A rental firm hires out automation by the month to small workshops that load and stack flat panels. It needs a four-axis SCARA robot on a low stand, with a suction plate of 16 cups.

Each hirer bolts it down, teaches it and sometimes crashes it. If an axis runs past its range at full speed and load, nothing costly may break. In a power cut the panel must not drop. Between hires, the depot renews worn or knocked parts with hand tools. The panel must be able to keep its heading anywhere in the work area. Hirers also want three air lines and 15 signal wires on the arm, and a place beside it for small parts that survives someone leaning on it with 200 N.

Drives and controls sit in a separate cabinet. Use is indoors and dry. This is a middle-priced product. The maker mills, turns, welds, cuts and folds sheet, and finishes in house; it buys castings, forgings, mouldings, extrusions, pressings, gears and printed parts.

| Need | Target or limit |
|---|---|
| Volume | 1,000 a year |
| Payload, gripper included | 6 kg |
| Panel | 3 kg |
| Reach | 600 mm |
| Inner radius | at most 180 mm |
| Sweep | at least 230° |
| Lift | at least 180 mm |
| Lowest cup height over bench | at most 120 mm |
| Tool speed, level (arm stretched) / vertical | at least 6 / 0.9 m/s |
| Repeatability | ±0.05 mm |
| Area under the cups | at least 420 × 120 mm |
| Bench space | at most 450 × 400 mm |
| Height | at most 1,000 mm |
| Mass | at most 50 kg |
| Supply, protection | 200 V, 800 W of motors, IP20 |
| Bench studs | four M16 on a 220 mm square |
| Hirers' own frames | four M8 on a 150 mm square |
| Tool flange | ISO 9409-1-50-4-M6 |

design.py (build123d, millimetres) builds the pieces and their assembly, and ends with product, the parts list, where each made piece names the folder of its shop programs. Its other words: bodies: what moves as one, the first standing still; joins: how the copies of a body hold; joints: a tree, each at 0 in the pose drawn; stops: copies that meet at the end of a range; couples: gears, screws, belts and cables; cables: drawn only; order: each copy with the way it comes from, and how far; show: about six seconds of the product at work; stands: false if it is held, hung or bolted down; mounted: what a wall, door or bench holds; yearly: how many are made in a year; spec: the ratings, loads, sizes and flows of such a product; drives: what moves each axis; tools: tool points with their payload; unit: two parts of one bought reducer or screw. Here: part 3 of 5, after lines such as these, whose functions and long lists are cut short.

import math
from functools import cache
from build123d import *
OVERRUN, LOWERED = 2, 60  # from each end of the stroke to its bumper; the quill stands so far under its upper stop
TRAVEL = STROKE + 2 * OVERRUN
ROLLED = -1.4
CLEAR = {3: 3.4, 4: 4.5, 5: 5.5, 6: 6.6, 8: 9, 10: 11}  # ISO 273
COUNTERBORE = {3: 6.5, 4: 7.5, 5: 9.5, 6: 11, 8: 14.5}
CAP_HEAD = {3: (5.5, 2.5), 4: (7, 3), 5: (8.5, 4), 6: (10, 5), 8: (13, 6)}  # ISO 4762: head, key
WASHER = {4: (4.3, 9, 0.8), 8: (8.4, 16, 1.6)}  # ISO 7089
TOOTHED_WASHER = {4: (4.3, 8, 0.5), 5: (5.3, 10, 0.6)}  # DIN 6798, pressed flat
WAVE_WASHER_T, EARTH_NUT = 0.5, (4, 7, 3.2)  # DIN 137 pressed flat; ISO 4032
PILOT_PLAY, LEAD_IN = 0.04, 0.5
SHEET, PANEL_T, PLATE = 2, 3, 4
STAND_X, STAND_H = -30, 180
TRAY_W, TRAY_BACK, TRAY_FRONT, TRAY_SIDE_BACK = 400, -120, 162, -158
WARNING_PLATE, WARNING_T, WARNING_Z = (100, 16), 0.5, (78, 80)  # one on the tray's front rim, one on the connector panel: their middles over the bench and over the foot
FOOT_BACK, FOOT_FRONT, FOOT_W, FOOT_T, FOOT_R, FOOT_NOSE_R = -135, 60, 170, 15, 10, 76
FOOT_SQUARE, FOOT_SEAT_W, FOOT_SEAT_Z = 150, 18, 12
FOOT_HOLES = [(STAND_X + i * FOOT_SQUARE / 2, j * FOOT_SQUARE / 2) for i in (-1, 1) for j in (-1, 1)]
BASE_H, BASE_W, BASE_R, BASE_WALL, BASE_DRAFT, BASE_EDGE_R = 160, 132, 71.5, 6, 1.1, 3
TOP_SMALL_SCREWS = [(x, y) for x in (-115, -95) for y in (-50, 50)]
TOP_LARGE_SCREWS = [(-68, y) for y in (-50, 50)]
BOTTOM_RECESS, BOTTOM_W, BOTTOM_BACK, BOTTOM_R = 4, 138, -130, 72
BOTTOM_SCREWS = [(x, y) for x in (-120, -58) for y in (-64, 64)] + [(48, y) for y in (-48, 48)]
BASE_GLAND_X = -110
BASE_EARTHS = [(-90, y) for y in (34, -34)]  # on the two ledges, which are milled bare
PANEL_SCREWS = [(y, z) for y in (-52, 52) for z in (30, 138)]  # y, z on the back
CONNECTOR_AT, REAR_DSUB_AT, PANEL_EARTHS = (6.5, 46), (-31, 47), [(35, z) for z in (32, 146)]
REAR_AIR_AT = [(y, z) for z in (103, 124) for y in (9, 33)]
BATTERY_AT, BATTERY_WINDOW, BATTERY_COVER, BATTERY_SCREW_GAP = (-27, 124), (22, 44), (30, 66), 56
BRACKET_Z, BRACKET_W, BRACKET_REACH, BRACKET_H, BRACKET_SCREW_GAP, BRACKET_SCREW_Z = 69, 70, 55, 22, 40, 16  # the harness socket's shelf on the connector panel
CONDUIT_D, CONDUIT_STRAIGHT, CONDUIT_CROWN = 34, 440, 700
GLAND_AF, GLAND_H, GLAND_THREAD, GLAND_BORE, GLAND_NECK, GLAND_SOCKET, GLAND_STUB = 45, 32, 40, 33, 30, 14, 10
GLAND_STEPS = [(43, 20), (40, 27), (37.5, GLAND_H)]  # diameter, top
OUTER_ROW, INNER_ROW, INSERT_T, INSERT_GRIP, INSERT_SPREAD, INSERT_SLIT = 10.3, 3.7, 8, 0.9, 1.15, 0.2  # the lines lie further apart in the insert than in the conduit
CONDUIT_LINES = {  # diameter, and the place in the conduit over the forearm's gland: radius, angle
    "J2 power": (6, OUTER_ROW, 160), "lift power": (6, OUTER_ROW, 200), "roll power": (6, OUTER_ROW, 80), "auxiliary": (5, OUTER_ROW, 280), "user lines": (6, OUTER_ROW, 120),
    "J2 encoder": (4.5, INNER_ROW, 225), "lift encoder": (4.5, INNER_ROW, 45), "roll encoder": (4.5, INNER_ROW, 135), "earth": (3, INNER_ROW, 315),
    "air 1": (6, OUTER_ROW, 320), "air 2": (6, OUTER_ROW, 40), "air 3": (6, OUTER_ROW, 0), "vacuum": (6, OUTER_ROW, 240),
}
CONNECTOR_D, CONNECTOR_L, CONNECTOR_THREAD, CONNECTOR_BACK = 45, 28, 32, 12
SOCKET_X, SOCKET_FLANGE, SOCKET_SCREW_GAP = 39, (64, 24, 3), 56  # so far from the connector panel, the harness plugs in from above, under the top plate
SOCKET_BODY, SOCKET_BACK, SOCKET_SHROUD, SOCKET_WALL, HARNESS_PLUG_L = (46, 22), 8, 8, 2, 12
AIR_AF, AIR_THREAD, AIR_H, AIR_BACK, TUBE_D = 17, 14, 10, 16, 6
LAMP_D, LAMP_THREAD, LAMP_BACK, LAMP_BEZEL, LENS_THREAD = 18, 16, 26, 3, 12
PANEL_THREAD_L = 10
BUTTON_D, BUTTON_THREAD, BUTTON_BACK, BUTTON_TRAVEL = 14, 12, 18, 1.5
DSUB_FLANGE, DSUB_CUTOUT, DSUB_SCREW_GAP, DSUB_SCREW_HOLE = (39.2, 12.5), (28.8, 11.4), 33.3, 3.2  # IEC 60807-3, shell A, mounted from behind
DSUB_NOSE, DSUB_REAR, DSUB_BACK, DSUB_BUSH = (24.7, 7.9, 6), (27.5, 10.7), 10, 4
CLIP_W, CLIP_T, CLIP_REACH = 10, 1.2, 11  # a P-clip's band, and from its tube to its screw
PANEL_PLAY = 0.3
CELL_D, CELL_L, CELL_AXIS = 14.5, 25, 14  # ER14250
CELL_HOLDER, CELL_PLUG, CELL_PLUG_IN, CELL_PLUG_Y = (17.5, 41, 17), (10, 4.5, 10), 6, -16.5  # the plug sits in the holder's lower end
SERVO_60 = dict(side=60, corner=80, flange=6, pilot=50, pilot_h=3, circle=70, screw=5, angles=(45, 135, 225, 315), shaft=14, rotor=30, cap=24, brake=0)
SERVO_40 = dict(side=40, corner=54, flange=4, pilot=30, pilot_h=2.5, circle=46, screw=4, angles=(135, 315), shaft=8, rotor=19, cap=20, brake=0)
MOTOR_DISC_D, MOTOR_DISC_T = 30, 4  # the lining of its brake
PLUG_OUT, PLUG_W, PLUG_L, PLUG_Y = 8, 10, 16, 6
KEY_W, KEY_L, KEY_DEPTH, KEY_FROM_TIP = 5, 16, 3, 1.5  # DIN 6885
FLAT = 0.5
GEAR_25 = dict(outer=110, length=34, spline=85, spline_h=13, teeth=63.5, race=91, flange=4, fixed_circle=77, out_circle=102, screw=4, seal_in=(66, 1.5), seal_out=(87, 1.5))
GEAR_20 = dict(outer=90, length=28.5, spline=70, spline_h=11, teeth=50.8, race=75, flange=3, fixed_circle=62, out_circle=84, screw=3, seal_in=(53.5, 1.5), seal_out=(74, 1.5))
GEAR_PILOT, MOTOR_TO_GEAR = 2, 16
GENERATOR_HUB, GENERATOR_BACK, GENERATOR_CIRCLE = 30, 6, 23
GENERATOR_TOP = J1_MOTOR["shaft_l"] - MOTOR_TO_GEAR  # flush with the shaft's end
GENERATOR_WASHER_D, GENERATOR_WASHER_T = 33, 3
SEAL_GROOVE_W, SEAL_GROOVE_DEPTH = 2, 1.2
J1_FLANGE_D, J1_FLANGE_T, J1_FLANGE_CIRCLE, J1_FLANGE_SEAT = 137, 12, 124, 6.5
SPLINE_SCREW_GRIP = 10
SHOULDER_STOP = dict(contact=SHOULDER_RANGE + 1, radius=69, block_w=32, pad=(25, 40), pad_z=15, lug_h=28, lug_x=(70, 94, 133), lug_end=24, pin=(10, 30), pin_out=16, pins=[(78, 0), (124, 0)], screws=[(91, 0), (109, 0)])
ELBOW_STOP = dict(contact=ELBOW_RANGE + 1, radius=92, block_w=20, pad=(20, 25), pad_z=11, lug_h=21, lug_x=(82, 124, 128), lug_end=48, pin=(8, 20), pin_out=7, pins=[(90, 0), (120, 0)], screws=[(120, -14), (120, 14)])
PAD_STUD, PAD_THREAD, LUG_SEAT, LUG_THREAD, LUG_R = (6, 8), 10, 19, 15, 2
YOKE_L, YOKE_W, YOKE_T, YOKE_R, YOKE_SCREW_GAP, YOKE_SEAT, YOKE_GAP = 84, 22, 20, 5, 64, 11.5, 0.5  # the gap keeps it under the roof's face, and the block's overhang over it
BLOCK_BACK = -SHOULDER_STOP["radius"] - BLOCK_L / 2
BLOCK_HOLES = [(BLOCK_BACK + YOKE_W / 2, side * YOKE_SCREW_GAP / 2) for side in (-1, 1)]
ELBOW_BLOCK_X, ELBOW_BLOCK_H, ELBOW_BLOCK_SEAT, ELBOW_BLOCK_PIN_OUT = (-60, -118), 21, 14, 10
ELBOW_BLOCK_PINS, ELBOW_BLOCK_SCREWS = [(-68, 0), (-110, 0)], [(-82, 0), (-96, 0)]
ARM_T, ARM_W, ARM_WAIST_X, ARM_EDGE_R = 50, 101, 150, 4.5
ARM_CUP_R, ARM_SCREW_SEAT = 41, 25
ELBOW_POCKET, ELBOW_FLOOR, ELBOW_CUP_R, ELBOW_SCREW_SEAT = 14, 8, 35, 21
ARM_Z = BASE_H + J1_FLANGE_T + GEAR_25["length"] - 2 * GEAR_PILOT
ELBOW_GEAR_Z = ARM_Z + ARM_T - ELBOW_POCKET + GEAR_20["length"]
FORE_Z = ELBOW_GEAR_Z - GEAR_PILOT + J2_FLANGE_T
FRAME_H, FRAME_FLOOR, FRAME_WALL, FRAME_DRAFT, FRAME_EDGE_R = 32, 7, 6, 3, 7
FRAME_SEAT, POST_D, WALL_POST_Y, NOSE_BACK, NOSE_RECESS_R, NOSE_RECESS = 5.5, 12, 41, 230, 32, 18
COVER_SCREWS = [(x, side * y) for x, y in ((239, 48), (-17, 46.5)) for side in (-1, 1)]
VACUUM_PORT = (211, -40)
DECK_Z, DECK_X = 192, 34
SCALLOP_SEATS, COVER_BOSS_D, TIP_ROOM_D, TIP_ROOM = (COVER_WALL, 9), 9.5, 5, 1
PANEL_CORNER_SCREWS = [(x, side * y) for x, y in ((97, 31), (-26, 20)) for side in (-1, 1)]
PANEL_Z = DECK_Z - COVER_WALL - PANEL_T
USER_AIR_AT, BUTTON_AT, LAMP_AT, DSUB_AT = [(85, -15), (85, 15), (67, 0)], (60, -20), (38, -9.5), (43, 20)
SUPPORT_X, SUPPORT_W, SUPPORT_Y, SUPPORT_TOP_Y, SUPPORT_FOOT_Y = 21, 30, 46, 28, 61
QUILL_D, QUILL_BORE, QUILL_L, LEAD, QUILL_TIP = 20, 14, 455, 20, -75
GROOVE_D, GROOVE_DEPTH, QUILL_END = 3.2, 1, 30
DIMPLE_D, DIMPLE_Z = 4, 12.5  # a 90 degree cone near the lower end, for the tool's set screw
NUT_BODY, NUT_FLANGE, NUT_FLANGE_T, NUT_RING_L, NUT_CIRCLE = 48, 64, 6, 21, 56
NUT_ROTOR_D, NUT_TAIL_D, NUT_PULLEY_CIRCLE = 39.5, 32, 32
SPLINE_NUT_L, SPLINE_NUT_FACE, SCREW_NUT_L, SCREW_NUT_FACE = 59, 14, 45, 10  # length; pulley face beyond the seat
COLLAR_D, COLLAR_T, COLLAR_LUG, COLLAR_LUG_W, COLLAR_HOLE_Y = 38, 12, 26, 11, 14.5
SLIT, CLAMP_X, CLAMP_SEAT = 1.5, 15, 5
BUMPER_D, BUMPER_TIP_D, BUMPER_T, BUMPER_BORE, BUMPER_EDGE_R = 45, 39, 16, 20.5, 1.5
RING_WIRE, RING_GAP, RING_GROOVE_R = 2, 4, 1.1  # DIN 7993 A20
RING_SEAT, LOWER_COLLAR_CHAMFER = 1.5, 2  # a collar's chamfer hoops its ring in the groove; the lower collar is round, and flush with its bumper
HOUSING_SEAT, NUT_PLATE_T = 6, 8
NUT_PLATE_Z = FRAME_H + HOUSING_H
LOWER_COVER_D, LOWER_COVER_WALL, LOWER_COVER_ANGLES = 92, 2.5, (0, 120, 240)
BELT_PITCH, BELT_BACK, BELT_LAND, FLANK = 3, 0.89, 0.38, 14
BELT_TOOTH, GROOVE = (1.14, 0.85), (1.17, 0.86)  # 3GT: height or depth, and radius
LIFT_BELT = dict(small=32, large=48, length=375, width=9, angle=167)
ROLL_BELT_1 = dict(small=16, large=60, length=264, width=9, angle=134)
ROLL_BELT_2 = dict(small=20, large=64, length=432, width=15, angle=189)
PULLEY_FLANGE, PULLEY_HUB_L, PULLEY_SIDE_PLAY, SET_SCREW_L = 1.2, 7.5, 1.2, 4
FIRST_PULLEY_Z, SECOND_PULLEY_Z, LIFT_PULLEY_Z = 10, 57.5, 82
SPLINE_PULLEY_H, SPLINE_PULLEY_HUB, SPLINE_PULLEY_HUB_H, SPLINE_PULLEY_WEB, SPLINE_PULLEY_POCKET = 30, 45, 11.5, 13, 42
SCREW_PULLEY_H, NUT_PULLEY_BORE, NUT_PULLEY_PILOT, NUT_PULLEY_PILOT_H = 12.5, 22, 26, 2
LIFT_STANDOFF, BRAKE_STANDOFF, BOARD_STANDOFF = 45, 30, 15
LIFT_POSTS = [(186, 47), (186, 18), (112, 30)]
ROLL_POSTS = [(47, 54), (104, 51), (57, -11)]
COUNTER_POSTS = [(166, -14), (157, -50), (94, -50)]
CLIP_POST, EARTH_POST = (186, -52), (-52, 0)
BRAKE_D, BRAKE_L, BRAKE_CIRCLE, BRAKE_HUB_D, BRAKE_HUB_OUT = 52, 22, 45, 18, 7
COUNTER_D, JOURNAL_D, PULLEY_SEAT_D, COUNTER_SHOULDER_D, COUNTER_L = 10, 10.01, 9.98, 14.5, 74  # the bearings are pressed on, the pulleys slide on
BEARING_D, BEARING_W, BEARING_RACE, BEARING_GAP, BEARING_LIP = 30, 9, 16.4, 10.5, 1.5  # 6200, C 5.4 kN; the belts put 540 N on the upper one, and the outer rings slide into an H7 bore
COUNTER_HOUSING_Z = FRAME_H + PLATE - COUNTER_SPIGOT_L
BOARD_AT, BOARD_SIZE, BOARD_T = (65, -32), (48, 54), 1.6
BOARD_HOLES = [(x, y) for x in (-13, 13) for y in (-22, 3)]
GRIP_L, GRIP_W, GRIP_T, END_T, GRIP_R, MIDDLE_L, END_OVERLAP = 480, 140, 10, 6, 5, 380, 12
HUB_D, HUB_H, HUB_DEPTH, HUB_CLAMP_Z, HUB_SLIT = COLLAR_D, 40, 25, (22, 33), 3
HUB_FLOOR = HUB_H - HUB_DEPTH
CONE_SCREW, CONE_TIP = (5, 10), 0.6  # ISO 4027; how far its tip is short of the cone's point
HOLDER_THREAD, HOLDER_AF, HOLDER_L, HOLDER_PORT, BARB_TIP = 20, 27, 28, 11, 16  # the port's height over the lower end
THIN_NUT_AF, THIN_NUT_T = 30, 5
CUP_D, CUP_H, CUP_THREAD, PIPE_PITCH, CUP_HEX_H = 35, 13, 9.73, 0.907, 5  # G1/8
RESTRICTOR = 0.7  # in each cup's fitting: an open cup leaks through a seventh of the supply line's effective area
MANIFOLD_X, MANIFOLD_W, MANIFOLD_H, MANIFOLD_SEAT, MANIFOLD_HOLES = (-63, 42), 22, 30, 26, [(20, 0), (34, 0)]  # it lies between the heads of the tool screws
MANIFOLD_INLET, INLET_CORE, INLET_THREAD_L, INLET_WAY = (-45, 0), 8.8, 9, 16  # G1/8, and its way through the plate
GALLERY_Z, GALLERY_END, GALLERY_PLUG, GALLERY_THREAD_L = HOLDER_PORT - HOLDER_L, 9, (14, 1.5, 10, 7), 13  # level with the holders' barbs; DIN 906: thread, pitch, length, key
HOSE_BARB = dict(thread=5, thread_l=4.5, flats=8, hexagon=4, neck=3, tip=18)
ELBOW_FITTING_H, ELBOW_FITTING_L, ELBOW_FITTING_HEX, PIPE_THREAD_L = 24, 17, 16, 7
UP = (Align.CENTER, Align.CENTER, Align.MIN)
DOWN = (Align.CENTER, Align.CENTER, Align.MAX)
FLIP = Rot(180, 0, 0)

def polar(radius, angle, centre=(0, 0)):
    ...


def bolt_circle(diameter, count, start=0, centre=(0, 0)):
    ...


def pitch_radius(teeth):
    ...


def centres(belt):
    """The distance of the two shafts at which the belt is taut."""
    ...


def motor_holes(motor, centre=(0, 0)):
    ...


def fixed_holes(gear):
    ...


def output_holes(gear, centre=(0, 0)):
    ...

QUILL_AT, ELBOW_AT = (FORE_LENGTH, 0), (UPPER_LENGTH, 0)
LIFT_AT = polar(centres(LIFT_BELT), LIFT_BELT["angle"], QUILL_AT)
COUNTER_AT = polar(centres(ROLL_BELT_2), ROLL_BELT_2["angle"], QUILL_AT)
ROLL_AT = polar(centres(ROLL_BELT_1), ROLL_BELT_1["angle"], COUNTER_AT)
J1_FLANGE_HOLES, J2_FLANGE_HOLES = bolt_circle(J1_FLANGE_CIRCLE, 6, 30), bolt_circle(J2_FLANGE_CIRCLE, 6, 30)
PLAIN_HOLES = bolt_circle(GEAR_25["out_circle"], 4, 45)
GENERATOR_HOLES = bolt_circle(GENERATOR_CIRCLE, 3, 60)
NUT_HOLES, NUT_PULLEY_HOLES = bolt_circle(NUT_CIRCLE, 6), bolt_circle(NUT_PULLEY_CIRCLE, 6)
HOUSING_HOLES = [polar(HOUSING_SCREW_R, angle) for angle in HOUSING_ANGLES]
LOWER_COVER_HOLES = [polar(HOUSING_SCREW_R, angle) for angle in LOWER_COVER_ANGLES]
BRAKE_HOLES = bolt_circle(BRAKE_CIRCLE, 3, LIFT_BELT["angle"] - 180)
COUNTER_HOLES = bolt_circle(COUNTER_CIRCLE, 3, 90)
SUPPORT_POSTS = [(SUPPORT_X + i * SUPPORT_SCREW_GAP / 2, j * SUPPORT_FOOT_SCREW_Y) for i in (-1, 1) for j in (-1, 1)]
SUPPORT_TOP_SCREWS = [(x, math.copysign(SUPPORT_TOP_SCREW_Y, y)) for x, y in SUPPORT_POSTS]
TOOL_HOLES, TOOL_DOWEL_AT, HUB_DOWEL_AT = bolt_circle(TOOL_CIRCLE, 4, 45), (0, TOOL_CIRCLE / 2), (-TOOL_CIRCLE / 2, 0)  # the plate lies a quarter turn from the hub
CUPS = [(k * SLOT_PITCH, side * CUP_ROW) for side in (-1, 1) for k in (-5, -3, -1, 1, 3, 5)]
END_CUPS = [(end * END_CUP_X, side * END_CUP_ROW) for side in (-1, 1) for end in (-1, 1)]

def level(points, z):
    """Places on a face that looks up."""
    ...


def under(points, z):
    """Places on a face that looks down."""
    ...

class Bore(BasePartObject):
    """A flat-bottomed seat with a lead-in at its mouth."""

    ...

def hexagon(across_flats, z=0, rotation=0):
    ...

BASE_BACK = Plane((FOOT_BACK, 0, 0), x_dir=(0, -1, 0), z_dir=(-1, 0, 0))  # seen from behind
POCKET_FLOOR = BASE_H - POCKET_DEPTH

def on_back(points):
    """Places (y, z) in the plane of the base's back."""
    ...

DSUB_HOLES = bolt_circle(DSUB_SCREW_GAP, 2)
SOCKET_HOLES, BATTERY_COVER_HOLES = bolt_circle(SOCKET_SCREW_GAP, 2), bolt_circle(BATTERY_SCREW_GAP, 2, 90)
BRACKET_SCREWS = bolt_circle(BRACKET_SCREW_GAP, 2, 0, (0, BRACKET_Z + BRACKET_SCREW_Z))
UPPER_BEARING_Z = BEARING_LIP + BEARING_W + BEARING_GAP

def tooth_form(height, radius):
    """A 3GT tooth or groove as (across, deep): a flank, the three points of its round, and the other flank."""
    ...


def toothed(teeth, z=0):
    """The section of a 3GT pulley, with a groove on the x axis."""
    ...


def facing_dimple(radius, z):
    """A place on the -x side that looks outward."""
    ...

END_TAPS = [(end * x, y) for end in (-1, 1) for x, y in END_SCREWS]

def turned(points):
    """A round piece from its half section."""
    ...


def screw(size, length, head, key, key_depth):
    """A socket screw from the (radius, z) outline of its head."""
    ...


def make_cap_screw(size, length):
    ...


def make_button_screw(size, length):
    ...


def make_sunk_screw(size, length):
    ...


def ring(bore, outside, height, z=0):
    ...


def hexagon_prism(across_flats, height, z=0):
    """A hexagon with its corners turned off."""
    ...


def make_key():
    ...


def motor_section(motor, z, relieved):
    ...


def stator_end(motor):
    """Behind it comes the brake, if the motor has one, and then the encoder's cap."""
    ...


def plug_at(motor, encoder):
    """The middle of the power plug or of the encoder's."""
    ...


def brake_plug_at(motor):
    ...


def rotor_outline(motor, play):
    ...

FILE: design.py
def make_motor_brake(motor):
    """The magnet, springs and armature, drawn as one and released, round the lining's room."""
    with BuildPart() as brake:
        extrude(motor_section(motor, stator_end(motor), True), -motor["brake"])
        with Locations((0, 0, stator_end(motor))):
            CounterBoreHole(motor["shaft"] / 2 + 0.5, MOTOR_DISC_D / 2 + 0.5, MOTOR_DISC_T + BRAKE_GAP)
        with Locations(brake_plug_at(motor)):
            Box(PLUG_W, PLUG_OUT, PLUG_L)
    return brake.part


def make_motor_disc(motor):
    return ring(motor["shaft"], MOTOR_DISC_D, MOTOR_DISC_T, stator_end(motor) - MOTOR_DISC_T - BRAKE_GAP / 2)


def make_motor_encoder(motor):
    joint = motor["cap"] - motor["length"]
    with BuildPart() as encoder:
        extrude(motor_section(motor, joint, True), -motor["cap"])
        with Locations((0, 0, joint)):
            Cylinder(0.35 * motor["side"], motor["cap"] - 3, align=DOWN, mode=Mode.SUBTRACT)
        with Locations((0, 0, joint - 11)):  # the reading board, over the shaft's end
            Cylinder(0.35 * motor["side"], 1.6, align=DOWN)
        with Locations(plug_at(motor, True)):
            Box(PLUG_OUT, PLUG_W, PLUG_L)
    return encoder.part


def key_place(motor):
    return Plane((motor["shaft"] / 2 - KEY_DEPTH, 0, motor["shaft_l"] - KEY_FROM_TIP - KEY_L / 2), x_dir=(0, 0, 1), z_dir=(1, 0, 0)).location


def make_motor_rotor(motor):
    with BuildPart() as rotor:
        add(turned(rotor_outline(motor, 0)))
        chamfer(rotor.faces().sort_by(Axis.Z)[-1].edges(), 0.4)
        if motor["shaft"] > 10:  # a keyway and a tapped end
            add(make_key().moved(key_place(motor)), mode=Mode.SUBTRACT)
            with Locations((0, 0, motor["shaft_l"])):
                Hole(4 / 2, 12)
        else:  # a flat
            with Locations((motor["shaft"] - FLAT, 0, PLATE)):
                Box(motor["shaft"], motor["shaft"], motor["shaft_l"], align=UP, mode=Mode.SUBTRACT)
    return rotor.part


# ================================================================ Bought: strain wave reducers (the circular spline's face is z = 0)
def seal_groove(seal, z):
    middle = seal[0] + seal[1]
    return ring(middle - SEAL_GROOVE_W, middle + SEAL_GROOVE_W, SEAL_GROOVE_DEPTH, z)


def raceway(gear, play):
    """The line between the two rings of the crossed roller bearing, from the bottom up."""
    low, high, radius = gear["spline_h"], gear["length"] - gear["flange"], gear["race"] / 2 + play
    middle = (low + high) / 2
    return [(radius, middle - 2.2), (radius + 2.2, middle), (radius, middle + 2.2)]


def make_circular_spline(gear):
    bore, half = gear["teeth"] / 2 + 0.3, (gear["spline"] - PILOT_PLAY) / 2
    with BuildPart() as spline:
        add(turned([(bore, 0), (half - 0.4, 0), (half, 0.4), (half, gear["spline_h"]), (bore, gear["spline_h"])]))
        add(seal_groove(gear["seal_in"], 0), mode=Mode.SUBTRACT)
        with Locations(under(fixed_holes(gear), 0)):
            Hole(gear["screw"] / 2, 9)
    return spline.part


def make_roller_inner_ring(gear):
    bore, race, low, high = gear["teeth"] / 2 + 2, gear["race"] / 2, gear["spline_h"], gear["length"] - gear["flange"] - 0.5
    return turned([(bore, low), (race, low), *raceway(gear, 0), (race, high), (bore, high)])


def make_roller_outer_ring(gear):
    race, half, low, high = gear["race"] / 2 + 0.05, (gear["outer"] - PILOT_PLAY) / 2, gear["spline_h"], gear["length"] - gear["flange"]
    with BuildPart() as outer:
        add(turned([(half, high), (race, high), *raceway(gear, 0.05)[::-1], (race, low), (half - 0.5, low), (half, low + 0.5)]))
        with Locations(level(output_holes(gear), high)):
            Hole(gear["screw"] / 2, 12)
    return outer.part


def make_flexspline(gear):
    rim, half, top, low = gear["teeth"] / 2, (gear["outer"] - PILOT_PLAY) / 2, gear["length"], gear["length"] - gear["flange"]
    boss, wall = gear["seal_out"][0] / 2 - 1.5, 0.6
    with BuildPart() as hat:
        add(turned([(rim - wall, 1), (rim + 0.25, 1), (rim + 0.25, gear["spline_h"] - 1), (rim, gear["spline_h"]), (rim, low), (half, low), (half, top - 0.4), (half - 0.4, top),
                    (boss, top), (boss, low + wall), (rim - wall, low + wall)]))
        add(seal_groove(gear["seal_out"], top - SEAL_GROOVE_DEPTH), mode=Mode.SUBTRACT)
        with Locations(output_holes(gear)):
            Hole(CLEAR[gear["screw"]] / 2)
        if gear is GEAR_25:  # heads of the four screws that keep the unit together
            with Locations(level(PLAIN_HOLES, top)):
                Cylinder(CAP_HEAD[3][0] / 2, 3, align=UP)
    return hat.part


def make_wave_generator(gear):
    rim, hub, top, bore = gear["teeth"] / 2 - 0.65, GENERATOR_HUB / 2, gear["spline_h"] - 1.5, SERVO_60["shaft"] / 2
    with BuildPart() as cam:
        add(turned([(bore, -GENERATOR_BACK), (hub, -GENERATOR_BACK), (hub, 1.5), (rim, 1.5), (rim, top), (hub, top), (hub, GENERATOR_TOP), (bore, GENERATOR_TOP)]))
        add([ring(2 * rim - 9, 2 * rim - 3, 2.5, z) for z in (1.5, top - 2.5)], mode=Mode.SUBTRACT)  # between the rings of the thin ball bearing
        Box(bore + KEY_W - KEY_DEPTH + 0.3, KEY_W, 4 * GENERATOR_TOP, align=(Align.MIN, Align.CENTER, Align.CENTER), mode=Mode.SUBTRACT)
        with Locations(level(GENERATOR_HOLES, GENERATOR_TOP)):
            Hole(3 / 2, 10)
    return cam.part


# ================================================================ Bought: ball screw spline
def spline_grooves(play, height, z=0):
    with BuildPart() as grooves:
        with Locations((0, 0, z)), PolarLocations((QUILL_D + GROOVE_D) / 2 - GROOVE_DEPTH, 2, 90):
            Cylinder(GROOVE_D / 2 - play, height, align=UP)
    return grooves.part


SCREW_PULLEY_FACE = NUT_FLANGE_T + SCREW_NUT_FACE
LOWER_STOP = FRAME_H + SPLINE_NUT_FACE - SPLINE_NUT_L - QUILL_TIP  # the bumpers' faces, from the quill's tip
UPPER_STOP = NUT_PLATE_Z - SCREW_PULLEY_FACE + SCREW_NUT_L + TRAVEL - QUILL_TIP
STOP_BACKS = [Pos(0, 0, LOWER_STOP - BUMPER_T) * FLIP, Pos(0, 0, UPPER_STOP + BUMPER_T)]  # where bumper and collar meet, with z toward the collar
RING_PLACES = [back * Pos(0, 0, COLLAR_T - RING_SEAT + RING_WIRE / math.sqrt(2)) for back in STOP_BACKS]


def make_quill():
    radius = QUILL_D / 2
    with BuildPart() as turn:  # one turn of the screw's groove
        with BuildSketch(Plane.XZ):
            Polygon((radius + 0.5, -2), (radius + 0.5, 2), (radius - 0.8, 0.7), (radius - 0.8, -0.7), align=None)
        sweep(path=Edge.make_helix(LEAD, LEAD, radius), is_frenet=True)
    with BuildPart() as quill:
        with BuildSketch(Plane.XZ):
            Polygon((QUILL_BORE / 2, 0), (radius - LEAD_IN, 0), (radius, LEAD_IN), (radius, QUILL_L - LEAD_IN), (radius - LEAD_IN, QUILL_L), (QUILL_BORE / 2, QUILL_L), align=None)
            with Locations([(radius - RING_WIRE / 2 + RING_GROOVE_R, place.position.Z) for place in RING_PLACES]):  # the snap rings' grooves
                Circle(RING_GROOVE_R, mode=Mode.SUBTRACT)
        revolve(axis=Axis.Z)
        with Locations([Pos(0, 0, z) * Rot(0, 0, 45) for z in range(2 * QUILL_END, QUILL_L + 1, LEAD)]):  # the groove runs out through the top, which enters the nut
            add(turn.part, mode=Mode.SUBTRACT)
        add(spline_grooves(0, QUILL_L), mode=Mode.SUBTRACT)
        with Locations(facing_dimple(radius - DIMPLE_D / 2, DIMPLE_Z)):
            Cone(0, DIMPLE_D, DIMPLE_D, align=UP, mode=Mode.SUBTRACT)
    return quill.part


def ball_rows(play):
    """The line between a nut and its support ring, from the bottom up."""
    radius = NUT_ROTOR_D / 2 + play
    return [point for z in (5 - NUT_RING_L, 0) for point in ((radius, z - 1.5), (radius + 1.5, z), (radius, z + 1.5))]


def make_nut_ring():
    bore, body = NUT_ROTOR_D / 2 + 0.05, (NUT_BODY - PILOT_PLAY) / 2
    with BuildPart() as support:
        add(turned([(bore, NUT_FLANGE_T), *ball_rows(0.05)[::-1], (bore, -NUT_RING_L), (body - 0.5, -NUT_RING_L), (body, 0.5 - NUT_RING_L), (body, 0), (NUT_FLANGE / 2, 0), (NUT_FLANGE / 2, NUT_FLANGE_T)]))
        with Locations(NUT_HOLES):
            Hole(CLEAR[4] / 2)
    return support.part


def rotating_nut(face, length, tail):
    bore, body, end = QUILL_D / 2 + 0.03, NUT_ROTOR_D / 2, face - length
    step = [(tail / 2, -NUT_RING_L), (body, -NUT_RING_L)] if tail < NUT_ROTOR_D else []
    with BuildPart() as nut:
        add(turned([(bore, end), (tail / 2 - 0.5, end), (tail / 2, end + 0.5), *step, *ball_rows(0), (body, face), (bore, face)]))
        with Locations((0, 0, face)):
            Bore(NUT_PULLEY_PILOT, NUT_PULLEY_PILOT_H + 0.5, 0.3)
        with Locations(level(NUT_PULLEY_HOLES, face)):
            Hole(4 / 2, 10)
    return nut.part


def make_spline_nut():
    with BuildPart() as nut:
        add(rotating_nut(SPLINE_NUT_FACE, SPLINE_NUT_L, NUT_TAIL_D))
        add(spline_grooves(0.03, SPLINE_NUT_L - 10, SPLINE_NUT_FACE - SPLINE_NUT_L + 5))  # the rows of balls
    return nut.part


def make_screw_nut():
    return rotating_nut(NUT_FLANGE_T + SCREW_NUT_FACE, SCREW_NUT_L, NUT_ROTOR_D)


# ================================================================ Bought: belts, pulleys and brake
def belt_runs(belt):
    """Pitch radii, the strands' lean and their length, with the small pulley at the origin and the large one on +x."""
    small, large, gap = pitch_radius(belt["small"]), pitch_radius(belt["large"]), centres(belt)
    lean = math.asin((large - small) / gap)
    return small, large, lean, gap * math.cos(lean)


def on_belt(belt, s, out):
    """The point s along the pitch line, clockwise from where the belt leaves the small pulley, and so far outside it."""
    small, large, lean, run = belt_runs(belt)
    wrap = large * (math.pi + 2 * lean)
    s %= belt["length"]
    if s < run:
        centre, radius, angle, along = 0, small, math.pi / 2 + lean, s
    elif s < run + wrap:
        centre, radius, angle, along = centres(belt), large, math.pi / 2 + lean - (s - run) / large, 0
    elif s < 2 * run + wrap:
        centre, radius, angle, along = centres(belt), large, -math.pi / 2 - lean, s - run - wrap
    else:
        centre, radius, angle, along = 0, small, -math.pi / 2 - lean - (s - 2 * run - wrap) / small, 0
    return centre + (radius + out) * math.cos(angle) + along * math.sin(angle), (radius + out) * math.sin(angle) - along * math.cos(angle)


def mesh(belt, large_turn):
    """For a large pulley that stands at this angle: where the belt's first tooth lies, and the small pulley's angle."""
    small, large, lean, run = belt_runs(belt)
    heading = belt["angle"] - 180
    first = (run + large * (math.pi / 2 + lean - math.radians(large_turn - heading))) % BELT_PITCH
    return first, (heading + math.degrees(math.pi / 2 + lean - first / small)) % (360 / belt["small"])


def make_belt(belt, large_turn):
    first = mesh(belt, large_turn)[0]
    teeth = [[on_belt(belt, first + s + along, -BELT_LAND - deep) for along, deep in tooth_form(*BELT_TOOTH)] for s in range(0, belt["length"], BELT_PITCH)]
    small, large, lean, run = belt_runs(belt)
    wrap = large * (math.pi + 2 * lean)
    back = [on_belt(belt, s, BELT_BACK) for s in (0, run, run + wrap / 2, run + wrap, 2 * run + wrap, (2 * run + wrap + belt["length"]) / 2)]
    with BuildPart() as loop:
        with BuildLine() as outside:
            Line(*back[:2])
            ThreePointArc(*back[1:4])
            Line(*back[3:5])
            ThreePointArc(*back[4:], back[0])
        inside = []
        for this, following in zip(teeth, teeth[1:] + teeth[:1]):
            inside += [Edge.make_line(*this[:2]), Edge.make_three_point_arc(*this[1:4]), Edge.make_line(*this[3:]), Edge.make_line(this[-1], following[0])]
        extrude(Face(outside.wire(), [Wire(inside)]), belt["width"], dir=(0, 0, 1))
    return loop.part


def pulley_hub(teeth, width, hub_l):
    """The hub's diameter and the height of its set screws, which go in between the flanges if it has no length."""
    height = width + PULLEY_SIDE_PLAY + 2 * PULLEY_FLANGE
    return min(20, round(2 * pitch_radius(teeth))), height + hub_l / 2 if hub_l else height / 2


def set_screw_planes(bore, z):
    """One set screw bears on the shaft's flat, the other a quarter turn on."""
    return [Plane((bore / 2 - FLAT, 0, z), z_dir=(1, 0, 0)), Plane((0, bore / 2, z), z_dir=(0, 1, 0))]


def make_pulley(teeth, width, bore, hub_l):
    face, (hub, screws) = width + PULLEY_SIDE_PLAY, pulley_hub(teeth, width, hub_l)
    with BuildPart() as pulley:
        extrude(toothed(teeth, PULLEY_FLANGE), face)
        with Locations((0, 0, 0), (0, 0, PULLEY_FLANGE + face)):
            Cylinder(pitch_radius(teeth) + 1.6, PULLEY_FLANGE, align=UP)
        if hub_l:
            with Locations((0, 0, screws)):
                Cylinder(hub / 2, hub_l)
        with Locations(set_screw_planes(0, screws)):
            Cylinder(4 / 2, pitch_radius(teeth) + 1, align=UP, mode=Mode.SUBTRACT)
        Hole(bore / 2)
    return pulley.part


def make_set_screw():
    with BuildPart() as grub:
        add(turned([(0, -SET_SCREW_L), (1.55, -SET_SCREW_L), (4 / 2, 0.45 - SET_SCREW_L), (4 / 2, 0), (0, 0)]))
        extrude(hexagon(2), -1.5, mode=Mode.SUBTRACT)
    return grub.part


BRAKE_FLANGE_T, BRAKE_DISC_T, BRAKE_DISC_D, BRAKE_SQUARE, BRAKE_GAP = 2.5, 4, 36, 12, 0.25  # drawn released


def make_brake_body():
    bore, plate = BRAKE_HUB_D + 2, BRAKE_FLANGE_T + BRAKE_DISC_T
    with BuildPart() as brake:
        add([ring(bore, BRAKE_D, BRAKE_FLANGE_T), ring(bore, BRAKE_D, BRAKE_L - plate, plate)])
        with Locations(BRAKE_HOLES):
            Cylinder(2.5, BRAKE_L, align=UP)
            Hole(CLEAR[3] / 2)
    return brake.part


def make_brake_disc():
    with BuildPart() as lining:
        with BuildSketch(Plane.XY.offset(BRAKE_FLANGE_T + BRAKE_GAP / 2)):
            Circle(BRAKE_DISC_D / 2)
            Rectangle(BRAKE_SQUARE, BRAKE_SQUARE, mode=Mode.SUBTRACT)
        extrude(amount=BRAKE_DISC_T - BRAKE_GAP)
    return lining.part


def make_brake_hub():
    with BuildPart() as hub:
        Cylinder(BRAKE_HUB_D / 2, BRAKE_HUB_OUT, align=DOWN)
        Box(BRAKE_SQUARE, BRAKE_SQUARE, BRAKE_FLANGE_T + BRAKE_DISC_T + 1, align=UP)
        Hole(SERVO_40["shaft"] / 2)
        with Locations(set_screw_planes(0, -BRAKE_HUB_OUT / 2)):
            Cylinder(4 / 2, BRAKE_HUB_D, align=UP, mode=Mode.SUBTRACT)
    return hub.part


# ================================================================ Bought: glands, plugs and panel parts (the panel's face is z = 0)
def make_gland():
    bore, socket, neck = GLAND_BORE / 2, CONDUIT_D / 2 + 0.2, GLAND_H - GLAND_SOCKET
    with BuildPart() as gland:
        add(hexagon_prism(GLAND_AF, 10))
        Cylinder(GLAND_THREAD / 2, GLAND_STUB, align=DOWN)
        for diameter, top in GLAND_STEPS:
            Cylinder(diameter / 2, top, align=UP)
        add(turned([(0, -GLAND_STUB), (bore, -GLAND_STUB), (bore, 0), (GLAND_NECK / 2, neck), (socket, neck), (socket, GLAND_H), (0, GLAND_H)]), mode=Mode.SUBTRACT)
    return gland.part

def make_gland_insert():
    """Each hole is slit, an outer one to the rim and an inner one to its neighbour, so that made-up leads lie in from the side."""
    holes = [(diameter, row, Vector(*polar(INSERT_SPREAD * row, angle))) for diameter, row, angle in CONDUIT_LINES.values()]
    with BuildPart() as insert:
        with BuildSketch():
            Circle((GLAND_BORE + INSERT_GRIP) / 2)
            for diameter, row, at in holes:
                end = 2 * at if row == OUTER_ROW else min((other for _, its_row, other in holes if its_row == OUTER_ROW), key=lambda other: (other - at).length)
                with Locations(at):
                    Circle(diameter / 2, mode=Mode.SUBTRACT)
                SlotCenterPoint((at + end) / 2, end, INSERT_SLIT, mode=Mode.SUBTRACT)
        extrude(amount=INSERT_T / 2, both=True)
    return insert.part


def keyed_section(play):
    """The nose of the harness plug, with one corner off."""
    with BuildSketch() as section:
        Rectangle(*(side - 2 * SOCKET_WALL - play for side in SOCKET_BODY))
        chamfer(section.vertices().sort_by_distance(SOCKET_BODY)[0], 4)
    return section.sketch


def make_harness_socket():
    """Its flange lies on the bracket at z = 0."""
    length, width, flange = SOCKET_FLANGE
    with BuildPart() as socket:
        Box(length, width, flange, align=UP)
        with Locations((0, 0, -SOCKET_BACK)):
            Box(*SOCKET_BODY, SOCKET_BACK + flange + SOCKET_SHROUD, align=UP)
        extrude(keyed_section(0).moved(Pos(0, 0, flange)), SOCKET_SHROUD, mode=Mode.SUBTRACT)
        Hole(4 / 2)
        with Locations(SOCKET_HOLES):
            Hole(CLEAR[3] / 2)
    return socket.part


def make_harness_plug():
    """Its shoulder on the socket's shroud is z = 0."""
    with BuildPart() as plug:
        Box(*SOCKET_BODY, HARNESS_PLUG_L, align=UP)
        extrude(keyed_section(PANEL_PLAY), -SOCKET_SHROUD)
        Hole(CLEAR[4] / 2)
    return plug.part


def make_connector():
    half = CONNECTOR_D / 2
    with BuildPart() as connector:
        add(hexagon_prism(41, 9))
        add(turned([(0, -CONNECTOR_BACK), (CONNECTOR_THREAD / 2, -CONNECTOR_BACK), (CONNECTOR_THREAD / 2, 9), (half, 9), (half, CONNECTOR_L - 8), (half - 3.5, CONNECTOR_L), (16, CONNECTOR_L), (16, 18), (0, 18)]))
        with Locations((0, 16, 18)):  # the key
            Box(3, 3, CONNECTOR_L - 19, align=UP)
        with Locations(level(bolt_circle(24, 20) + bolt_circle(16, 14) + bolt_circle(8, 7), 18)):
            Cylinder(0.7, 7, align=UP)
    return connector.part


def make_air_fitting():
    with BuildPart() as fitting:
        add(hexagon_prism(AIR_AF, 5))
        add(turned([(0, -AIR_BACK), (AIR_THREAD / 2, -AIR_BACK), (AIR_THREAD / 2, AIR_H - 3), (4.5, AIR_H - 3), (4.5, AIR_H - 1.2), (6, AIR_H - 1.2), (6, AIR_H), (0, AIR_H)]))
        Hole(TUBE_D / 2 + 0.05)
    return fitting.part


def panel_shank(size, length):
    """The half section behind the panel: a fine thread, and a slimmer body that the nut slips over."""
    return [(0, -length), (size / 2 - 0.7, -length), (size / 2 - 0.7, -PANEL_THREAD_L), (size / 2, -PANEL_THREAD_L), (size / 2, 0)]


def make_lamp_body():
    return turned([*panel_shank(LAMP_THREAD, LAMP_BACK), (LAMP_D / 2, 0), (LAMP_D / 2, LAMP_BEZEL), (LENS_THREAD / 2, LAMP_BEZEL), (LENS_THREAD / 2, -LAMP_BEZEL), (0, -LAMP_BEZEL)])


def make_lamp_lens():
    radius = LAMP_D / 2 - 0.5
    with BuildPart() as lens:
        with BuildSketch(Plane.XZ):
            with BuildLine():
                Polyline((0, 6 + radius), (0, -1), (LENS_THREAD / 2, -1), (LENS_THREAD / 2, LAMP_BEZEL), (radius, LAMP_BEZEL), (radius, 6))
                RadiusArc((radius, 6), (0, 6 + radius), -radius)
            make_face()
        revolve(axis=Axis.Z)
    return lens.part


def make_button_body():
    return turned([*panel_shank(BUTTON_THREAD, BUTTON_BACK), (BUTTON_D / 2, 0), (BUTTON_D / 2, 1), (BUTTON_D / 2 - 0.5, 1.5), (5.05, 1.5), (5.05, -3 - BUTTON_TRAVEL), (0, -3 - BUTTON_TRAVEL)])


def make_button_cap():
    return turned([(0, -3), (5, -3), (5, 2.5), (4.5, 3), (0, 3)])


def make_dsub():
    """The flange's face against the panel's back is z = 0."""
    *nose, height = DSUB_NOSE
    with BuildPart() as socket:
        with BuildSketch():
            RectangleRounded(*DSUB_FLANGE, 1)
        extrude(amount=-1)
        for size, radius, reach in ((nose, 2, height), (DSUB_REAR, 3, -DSUB_BACK)):
            with BuildSketch() as shell:
                Trapezoid(*size, 80)
                fillet(shell.vertices(), radius)
            extrude(amount=reach)
        with Locations([(2.74 * (k - (count - 1) / 2), y, height) for count, y in ((8, -1.42), (7, 1.42)) for k in range(count)]):
            Hole(0.6, 4)
        with Locations(DSUB_HOLES):  # threaded bushes for the screwlocks
            Cylinder(2.5, DSUB_BUSH, align=DOWN)
            Hole(3 / 2)
    return socket.part


CELL_SOCKET = Pos(0, -CELL_PLUG_Y, CELL_HOLDER[2] - CELL_PLUG_IN)


def cell_plug(play):
    """One corner is off, as its key."""
    width, thickness, length = CELL_PLUG
    with BuildPart() as plug:
        Box(width + play, thickness + play, length, align=UP)
        chamfer(plug.edges().filter_by(Axis.Z).sort_by_distance(CELL_PLUG)[0], 1.5)
    return plug.part


def make_cell_plug():
    return cell_plug(0)


def make_cell_holder():
    with BuildPart() as holder:
        Box(*CELL_HOLDER, align=UP)
        with Locations(CELL_SOCKET):
            add(cell_plug(0.1), mode=Mode.SUBTRACT)
        with Locations((0, 0, CELL_AXIS)):
            Cylinder(CELL_D / 2, CELL_L, rotation=(90, 0, 0), mode=Mode.SUBTRACT)
        with Locations((0, 0, CELL_AXIS)):
            CounterBoreHole(CLEAR[3] / 2, COUNTERBORE[3] / 2, CELL_AXIS - SHEET)
    return holder.part


def make_cell():
    with BuildPart() as cell:
        Cylinder(CELL_D / 2, CELL_L, rotation=(90, 0, 0))
        chamfer(cell.edges().filter_by(GeomType.CIRCLE), 0.5)
    return cell.part


TERMINAL_T, TERMINAL_L = 0.8, 16


def make_ring_terminal():
    with BuildPart() as terminal:
        Cylinder(4, TERMINAL_T, align=UP)
        Box(TERMINAL_L / 2 + 1, 4, TERMINAL_T, align=(Align.MIN, Align.CENTER, Align.MIN))
        with Locations((TERMINAL_L * 3 / 4, 0, 2.4)):
            Cylinder(2.3, TERMINAL_L / 2, rotation=(0, 90, 0))
        Hole(4.3 / 2)
    return terminal.part


# ================================================================ Bought: suction parts
def barb(reach):
    """A hose barb for a 6 x 4 tube, along +x."""
    return turned([(0, 0), (2, 0), (2, reach - 3), (2.4, reach - 3), (1.7, reach), (0, reach)]).rotate(Axis.Y, 90)


def make_cup_holder(length, plate, ways):
    """The shoulder under the plate is z = 0."""
    top, port = plate + THIN_NUT_T + 3, HOLDER_PORT - length
    with BuildPart() as holder:
        add(hexagon_prism(HOLDER_AF, 5, -5).rotate(Axis.Z, 30))
        add(turned([(0, -length), (9, -length), (9, -1), (HOLDER_THREAD / 2, -1), (HOLDER_THREAD / 2, top - 0.7), (HOLDER_THREAD / 2 - 0.7, top), (4, top), (4, top - 6), (0, top - 6)]))
        with Locations([Pos(0, 0, port) * Rot(0, 0, way) for way in ways]):
            add(barb(BARB_TIP))
            with Locations(Rot(0, 90, 0)):
                Cylinder(1.25, BARB_TIP, align=UP, mode=Mode.SUBTRACT)
        with Locations((0, 0, -length)):
            Cylinder(CUP_THREAD / 2, 8.5, align=UP, mode=Mode.SUBTRACT)
            Cylinder(2.5, HOLDER_PORT + 2, align=UP, mode=Mode.SUBTRACT)
    return holder.part


def make_cup_fitting():
    with BuildPart() as fitting:
        extrude(hexagon(14), -CUP_HEX_H)
        add(turned([(0, -11), (4, -11), (4, -10.4), (4.75, -10.4), (4, -8), (4, -1), (CUP_THREAD / 2, -1), (CUP_THREAD / 2, 7), (CUP_THREAD / 2 - 0.5, 7.5), (0, 7.5)]))
        with Locations((0, 0, 7.5), Pos(0, 0, -11) * FLIP):
            CounterBoreHole(RESTRICTOR / 2, 3.5 / 2, 8.5)
    return fitting.part


def make_cup():
    top, lip = -CUP_HEX_H, -CUP_HEX_H - CUP_H
    return turned([(4, top), (6.5, top), (6.5, top - 4.8), (13, lip + 5), (CUP_D / 2, lip + 0.6), (CUP_D / 2, lip), (11.5, lip + 3.3), (4, lip + 3.3), (4, -10.4), (4.75, -10.4), (4, -8)])


def make_hose_barb():
    """Its seat is z = 0, and its tail has three barbs for a 6 x 4 tube."""
    size, first = HOSE_BARB["thread"], HOSE_BARB["hexagon"] + HOSE_BARB["neck"]
    pitch = (HOSE_BARB["tip"] - first) / 3
    with BuildPart() as fitting:
        add(hexagon_prism(HOSE_BARB["flats"], HOSE_BARB["hexagon"]))
        Cylinder(size / 2, HOSE_BARB["thread_l"], align=DOWN)
        Cylinder(2, first, align=UP)
        with Locations([(0, 0, first + k * pitch) for k in range(3)]):
            Cone(2.4, 1.9, pitch, align=UP)
        Hole(1.25)
    return fitting.part


def make_gallery_plug():
    """Its thread's taper is left off"""
    size, _, length, key = GALLERY_PLUG
    return screw(size, length, [(size / 2, -0.6), (size / 2 - 0.6, 0)], key, length / 2)


def make_hose_elbow():
    """Its seat is z = 0, and the hose comes in from +x."""
    with BuildPart() as elbow:
        add(hexagon_prism(13, ELBOW_FITTING_HEX))
        Cylinder(CUP_THREAD / 2, PIPE_THREAD_L, align=DOWN)
        Cylinder(5, ELBOW_FITTING_H + 4, align=UP)
        with Locations(Plane((ELBOW_FITTING_L, 0, ELBOW_FITTING_H), z_dir=(1, 0, 0))):
            Cylinder(5.5, ELBOW_FITTING_L + 5.5, align=DOWN)
            Hole(TUBE_D / 2 + 0.05, ELBOW_FITTING_L + 3)
        with Locations((0, 0, ELBOW_FITTING_H)):
            Hole(2.2, ELBOW_FITTING_H + PIPE_THREAD_L)
    return elbow.part


# ================================================================ Where everything stands
GROUND = Rot(0, 0, -90)
STAND = GROUND * Pos(STAND_X, 0, 0)
BASE = GROUND * Pos(0, 0, STAND_H)
BACK = BASE * BASE_BACK.location
BATTERY = BACK * Pos(*on_back([BATTERY_AT])[0], PANEL_T)
WARNINGS = [GROUND * Plane((TRAY_FRONT, 0, WARNING_Z[0]), x_dir=(0, 1, 0), z_dir=(1, 0, 0)).location, BACK * Pos(0, WARNING_Z[1], PANEL_T)]
SHOULDER = BASE * Pos(0, 0, BASE_H + J1_FLANGE_T - GEAR_PILOT)
ARM = BASE * Pos(0, 0, ARM_Z)
ELBOW = BASE * Pos(*ELBOW_AT, ELBOW_GEAR_Z) * FLIP
FORE = BASE * Pos(*ELBOW_AT, FORE_Z)
NOSE = FORE * Pos(*QUILL_AT)
PANEL = FORE * Pos(0, 0, PANEL_Z + PANEL_T)
J1_MOTOR_FACE, J2_MOTOR_FACE = SHOULDER * Pos(0, 0, -MOTOR_TO_GEAR), ELBOW * Pos(0, 0, -MOTOR_TO_GEAR)
ELBOW_BLOCK = ARM * Pos(*ELBOW_AT, ARM_T)
BUFFER_BLOCK = BASE * Pos(BLOCK_BACK, 0, POCKET_FLOOR) * Plane.YZ.location
BRACKET = BASE * Pos(FOOT_BACK, 0, BRACKET_Z)
SOCKET = BRACKET * Pos(SOCKET_X, 0, PANEL_T) * Rot(0, 0, 90)
CELL_PLUG_PLACE = BATTERY * FLIP * CELL_SOCKET
HARNESS_PLUG = SOCKET * Pos(0, 0, SOCKET_FLANGE[2] + SOCKET_SHROUD)

# The pulleys stand so that their grooves meet the belts' teeth.
LIFT_TURN, COUNTER_TURN = mesh(LIFT_BELT, ROLLED)[1], mesh(ROLL_BELT_2, ROLLED)[1]
ROLL_TURN = mesh(ROLL_BELT_1, COUNTER_TURN)[1]
LIFT_PLATE_Z = FRAME_H + LIFT_STANDOFF
BRAKE_Z = LIFT_PLATE_Z + PLATE + BRAKE_STANDOFF
LIFT, COUNTER, ROLL = (FORE * Pos(*at) for at in (LIFT_AT, COUNTER_AT, ROLL_AT))
LIFT_SHAFT, COUNTER_SHAFT, ROLL_SHAFT = LIFT * Rot(0, 0, LIFT_TURN), COUNTER * Rot(0, 0, COUNTER_TURN), ROLL * Rot(0, 0, ROLL_TURN)
LIFT_MOTOR_FACE, ROLL_MOTOR_FACE = Pos(0, 0, LIFT_PLATE_Z), Pos(0, 0, FRAME_H + PLATE) * FLIP
SPLINE_NUT = NOSE * Pos(0, 0, FRAME_H) * Rot(0, 0, ROLLED)
SCREW_NUT = NOSE * Pos(0, 0, NUT_PLATE_Z) * Rot(0, 0, ROLLED) * FLIP
PULLEYS = {  # place, teeth, belt width, bore, hub length
    "Lift motor pulley": (LIFT_SHAFT * Pos(0, 0, LIFT_PULLEY_Z), LIFT_BELT["small"], LIFT_BELT["width"], SERVO_40["shaft"], PULLEY_HUB_L),
    "Roll motor pulley": (ROLL_SHAFT * Pos(0, 0, FIRST_PULLEY_Z), ROLL_BELT_1["small"], ROLL_BELT_1["width"], SERVO_40["shaft"], PULLEY_HUB_L),
    "Large counter pulley": (COUNTER_SHAFT * Pos(0, 0, FIRST_PULLEY_Z), ROLL_BELT_1["large"], ROLL_BELT_1["width"], COUNTER_D, 0),
    "Small counter pulley": (COUNTER_SHAFT * Pos(0, 0, SECOND_PULLEY_Z), ROLL_BELT_2["small"], ROLL_BELT_2["width"], COUNTER_D, PULLEY_HUB_L),
}
BRAKE_HUB = LIFT_SHAFT * Pos(0, 0, BRAKE_Z)
BEARING_PLACES = [COUNTER * Pos(0, 0, COUNTER_HOUSING_Z + z) for z in (BEARING_LIP, UPPER_BEARING_Z)]
BOARD = FORE * Pos(*BOARD_AT, FRAME_H + BOARD_STANDOFF)
SUPPORTS = [FORE * Pos(SUPPORT_X, 0, FRAME_H) * Rot(0, 0, turn) for turn in (0, 180)]

QUILL = NOSE * Pos(0, 0, QUILL_TIP - LOWERED) * Rot(0, 0, ROLLED)
COLLARS = [QUILL * back for back in STOP_BACKS]
BUMPERS = [collar * FLIP for collar in COLLARS]
HUB = QUILL * Pos(0, 0, -HUB_FLOOR)
GRIPPER = HUB * Rot(0, 0, 90)
HUB_SCREW = QUILL * facing_dimple((QUILL_D - DIMPLE_D) / 2 + CONE_TIP + CONE_SCREW[1], DIMPLE_Z)
MANIFOLD = GRIPPER * Pos(0, 0, -GRIP_T)
HOSE_ELBOW = MANIFOLD * Pos(*MANIFOLD_INLET) * Rot(0, 0, 90)
HOLDERS = [GRIPPER * at for at in level(CUPS, -GRIP_T)]
END_HOLDERS = [GRIPPER * Pos(x, y, -GRIP_T - END_T) * Rot(0, 0, 180 if x > 0 else 0) for x, y in END_CUPS]
CUP_PLACES = [GRIPPER * at for at in level(CUPS + END_CUPS, -GRIP_T - HOLDER_L)]

# Panel parts: the place of each on its panel's face, and of its nut behind the sheet.
BEHIND = Pos(0, 0, -PANEL_T) * FLIP
GLANDS = [BASE * Pos(BASE_GLAND_X, 0, BASE_H + PANEL_T), PANEL * Rot(0, 0, 90)]
GLAND_NUTS = [GLANDS[0] * BEHIND * Rot(0, 0, 30), GLANDS[1] * BEHIND]  # in the base a flat faces the connector panel
INSERTS = [gland * Pos(0, 0, INSERT_T / 2 - GLAND_STUB) * turn for gland, turn in zip(GLANDS, (FLIP, Rot(0, 0, -90)))]
CONNECTOR = BACK * Pos(*on_back([CONNECTOR_AT])[0], PANEL_T)
AIR_FITTINGS = [BACK * at for at in level(on_back(REAR_AIR_AT), PANEL_T)] + [PANEL * at for at in level(USER_AIR_AT, 0)]
VACUUM_FITTING = FORE * Pos(*VACUUM_PORT) * FLIP
DSUBS = [BACK * Pos(*on_back([REAR_DSUB_AT])[0]) * Rot(0, 0, 90), PANEL * Pos(*DSUB_AT, -PANEL_T)]
LAMP, BUTTON = PANEL * Pos(*LAMP_AT), PANEL * Pos(*BUTTON_AT)
EARTH_SEATS = [  # one for each wire's end: two on the connector panel, two in the base, one in the forearm
    *(BACK * at * Rot(0, 0, turn) for at, turn in zip(under(on_back(PANEL_EARTHS), 0), (-90, 0))),
    *(BASE * at * Rot(0, 0, 180) for at in level(BASE_EARTHS, POCKET_FLOOR)),
    FORE * Pos(*EARTH_POST, FRAME_H) * Rot(0, 0, 90),
]
TERMINALS = [seat * Pos(0, 0, TOOTHED_WASHER[4][2]) for seat in EARTH_SEATS]
ON_TERMINAL = Pos(0, 0, TERMINAL_T + WAVE_WASHER_T)
CLIP = FORE * Pos(*CLIP_POST, FRAME_H + LIFT_STANDOFF)


def on(frame, places):
    return [frame * place for place in places]


def belt_place(shaft, belt, pulley_z):
    return shaft * Pos(0, 0, pulley_z + PULLEY_FLANGE + PULLEY_SIDE_PLAY / 2) * Rot(0, 0, belt["angle"] - 180)


def clamp_screw(frame, z):
    return frame * Plane((CLAMP_X, -CLAMP_SEAT, z), z_dir=(0, -1, 0)).location


def set_screws(frame, bore, z):
    return [frame * plane.offset(SET_SCREW_L).location for plane in set_screw_planes(bore, z)]


def drive_screws(joint, frame, gear):
    return {
        f"{joint} spline screw": (CAP, gear["screw"], 16, on(frame, under(fixed_holes(gear), -SPLINE_SCREW_GRIP))),
        f"{joint} motor screw": (CAP, 5, 14, on(frame, under(motor_holes(SERVO_60), -MOTOR_TO_GEAR - SERVO_60["flange"]))),
        f"{joint} shaft screw": (CAP, 4, 12, [frame * Pos(0, 0, GENERATOR_TOP + GENERATOR_WASHER_T)]),
        f"{joint} generator screw": (CAP, 3, 10, on(frame, level(GENERATOR_HOLES, GENERATOR_TOP + GENERATOR_WASHER_T))),
    }


CAP, DOME, GRUB, SUNK = "ISO4762", "ISO7380", "ISO4026", "ISO10642"
TOP_WASHERS = on(BASE, level(TOP_LARGE_SCREWS, BASE_H + PANEL_T))
SLOT_WASHERS = on(FORE, level(ROLL_POSTS + COUNTER_POSTS, FRAME_H + PLATE) + level(LIFT_POSTS, LIFT_PLATE_Z + PLATE))
COVER_WASHERS = [FORE * Pos(*at, FRAME_H + SCALLOP_SEATS[k // 2]) for k, at in enumerate(COVER_SCREWS)]
CLIP_WASHER, ON_WASHER = CLIP * Pos(0, 0, 2 * CLIP_T), Pos(0, 0, WASHER[4][2])
SCREWS = {  # standard, thread, length, places
    "Foot bolt": (CAP, 8, 25, on(BASE, level(FOOT_HOLES, FOOT_SEAT_Z + WASHER[8][2]))),
    "Bottom plate screw": (DOME, 3, 6, on(BASE, under(BOTTOM_SCREWS, BOTTOM_RECESS - SHEET))),
    "Small top screw": (CAP, 3, 8, on(BASE, level(TOP_SMALL_SCREWS, BASE_H + PANEL_T))),
    "Large top screw": (CAP, 5, 12, [washer * Pos(0, 0, TOOTHED_WASHER[5][2]) for washer in TOP_WASHERS]),
    "Rear panel screw": (DOME, 4, 10, on(BACK, level(on_back(PANEL_SCREWS), PANEL_T))),
    "Battery cover screw": (DOME, 3, 6, on(BATTERY, level(BATTERY_COVER_HOLES, PANEL_T))),
    "Cell holder screw": (DOME, 3, 5, [BATTERY * Pos(0, 0, -SHEET) * FLIP]),
    "Earth screw": (DOME, 4, 10, [seat * BEHIND for seat in EARTH_SEATS[:2]] + [terminal * ON_TERMINAL for terminal in TERMINALS[2:]]),
    "Bracket screw": (DOME, 3, 6, on(BACK, under(BRACKET_SCREWS, -PANEL_T))),
    "Socket screw": (DOME, 3, 6, on(SOCKET, level(SOCKET_HOLES, SOCKET_FLANGE[2]))),
    "Jack screw": (CAP, 4, 30, [HARNESS_PLUG * Pos(0, 0, HARNESS_PLUG_L)]),
    **drive_screws("J1", SHOULDER, GEAR_25),
    **drive_screws("J2", ELBOW, GEAR_20),
    "J1 flange screw": (CAP, 5, 16, on(BASE, level(J1_FLANGE_HOLES, BASE_H + J1_FLANGE_SEAT))),
    "J1 output screw": (CAP, 4, 35, on(ARM, level(output_holes(GEAR_25), ARM_SCREW_SEAT))),
    "J2 flange screw": (CAP, 5, 14, on(FORE, level(J2_FLANGE_HOLES, FRAME_SEAT))),
    "J2 output screw": (CAP, 3, 25, on(ARM, under(output_holes(GEAR_20, ELBOW_AT), ELBOW_SCREW_SEAT))),
    "Buffer screw": (CAP, 8, 30, on(BASE, level(BLOCK_HOLES, POCKET_FLOOR + YOKE_SEAT))),
    "Shoulder lug screw": (CAP, 8, 35, on(ARM, under(SHOULDER_STOP["screws"], -LUG_SEAT))),
    "Elbow block screw": (CAP, 6, 30, on(ELBOW_BLOCK, level(ELBOW_BLOCK_SCREWS, ELBOW_BLOCK_SEAT))),
    "Elbow lug screw": (SUNK, 6, 20, on(FORE, level(ELBOW_STOP["screws"], FRAME_FLOOR))),
    "Housing screw": (CAP, 4, 35, on(NOSE, under(HOUSING_HOLES, HOUSING_SEAT))),
    "Spline ring screw": (CAP, 4, 14, on(NOSE, level(NUT_HOLES, FRAME_H + NUT_FLANGE_T))),
    "Spline pulley screw": (CAP, 4, 20, on(SPLINE_NUT, level(NUT_PULLEY_HOLES, SPLINE_NUT_FACE + SPLINE_PULLEY_WEB))),
    "Nut plate screw": (CAP, 4, 16, on(NOSE, level(HOUSING_HOLES, NUT_PLATE_Z + NUT_PLATE_T))),
    "Screw ring screw": (CAP, 4, 14, on(NOSE, under(NUT_HOLES, NUT_PLATE_Z - NUT_FLANGE_T))),
    "Screw pulley screw": (CAP, 4, 20, on(SCREW_NUT, level(NUT_PULLEY_HOLES, SCREW_PULLEY_FACE + SCREW_PULLEY_H))),
    "Lift motor screw": (CAP, 4, 8, on(LIFT * LIFT_MOTOR_FACE, under(motor_holes(SERVO_40), -SERVO_40["flange"]))),
    "Roll motor screw": (CAP, 4, 8, on(ROLL * ROLL_MOTOR_FACE, under(motor_holes(SERVO_40), -SERVO_40["flange"]))),
    "Counter housing screw": (CAP, 3, 10, on(COUNTER, under(COUNTER_HOLES, FRAME_H))),
    "Brake screw": (CAP, 3, 30, on(LIFT, level(BRAKE_HOLES, BRAKE_Z + BRAKE_L))),
    "Slot screw": (CAP, 4, 12, [washer * ON_WASHER for washer in SLOT_WASHERS]),
    "Clip screw": (DOME, 4, 10, [CLIP_WASHER * ON_WASHER]),
    "Set screw": (GRUB, 4, SET_SCREW_L, [at for place, teeth, width, bore, hub_l in PULLEYS.values() for at in set_screws(place, bore, pulley_hub(teeth, width, hub_l)[1])]
                  + set_screws(BRAKE_HUB, SERVO_40["shaft"], -BRAKE_HUB_OUT / 2)),
    "Board screw": (DOME, 3, 6, on(BOARD, level(BOARD_HOLES, BOARD_T))),
    "Support foot screw": (CAP, 4, 10, on(FORE, level(SUPPORT_POSTS, FRAME_H + SHEET))),
    "Support top screw": (DOME, 3, 5, on(FORE, under(SUPPORT_TOP_SCREWS, PANEL_Z - SHEET))),
    "Front cover screw": (CAP, 4, 10, [washer * ON_WASHER for washer in COVER_WASHERS[:2]]),
    "Rear cover screw": (CAP, 4, 16, [washer * ON_WASHER for washer in COVER_WASHERS[2:]]),
    "Panel corner screw": (DOME, 3, 6, on(FORE, level(PANEL_CORNER_SCREWS, DECK_Z))),
    "Lower cover screw": (DOME, 3, 8, on(NOSE, under(LOWER_COVER_HOLES, -LOWER_COVER_WALL))),
    "Clamp screw": (CAP, 4, 14, [clamp_screw(collar, COLLAR_T / 2) for collar in COLLARS] + [clamp_screw(HUB, z) for z in HUB_CLAMP_Z]),
    "Tool screw": (CAP, 6, 20, on(GRIPPER, under(TOOL_HOLES, -GRIP_T))),
    "End plate screw": (CAP, 4, 16, on(GRIPPER, under(END_TAPS, -GRIP_T - END_T))),
    "Manifold screw": (CAP, 4, 35, on(MANIFOLD, under(MANIFOLD_HOLES, -MANIFOLD_SEAT))),
}


def screws(name):
    """Every copy of one row of the screw list, in its place."""
    standard, size, length, places = SCREWS[name]
    piece = make_set_screw() if standard == GRUB else {CAP: make_cap_screw, DOME: make_button_screw, SUNK: make_sunk_screw}[standard](size, length)
    return [place * piece for place in places]
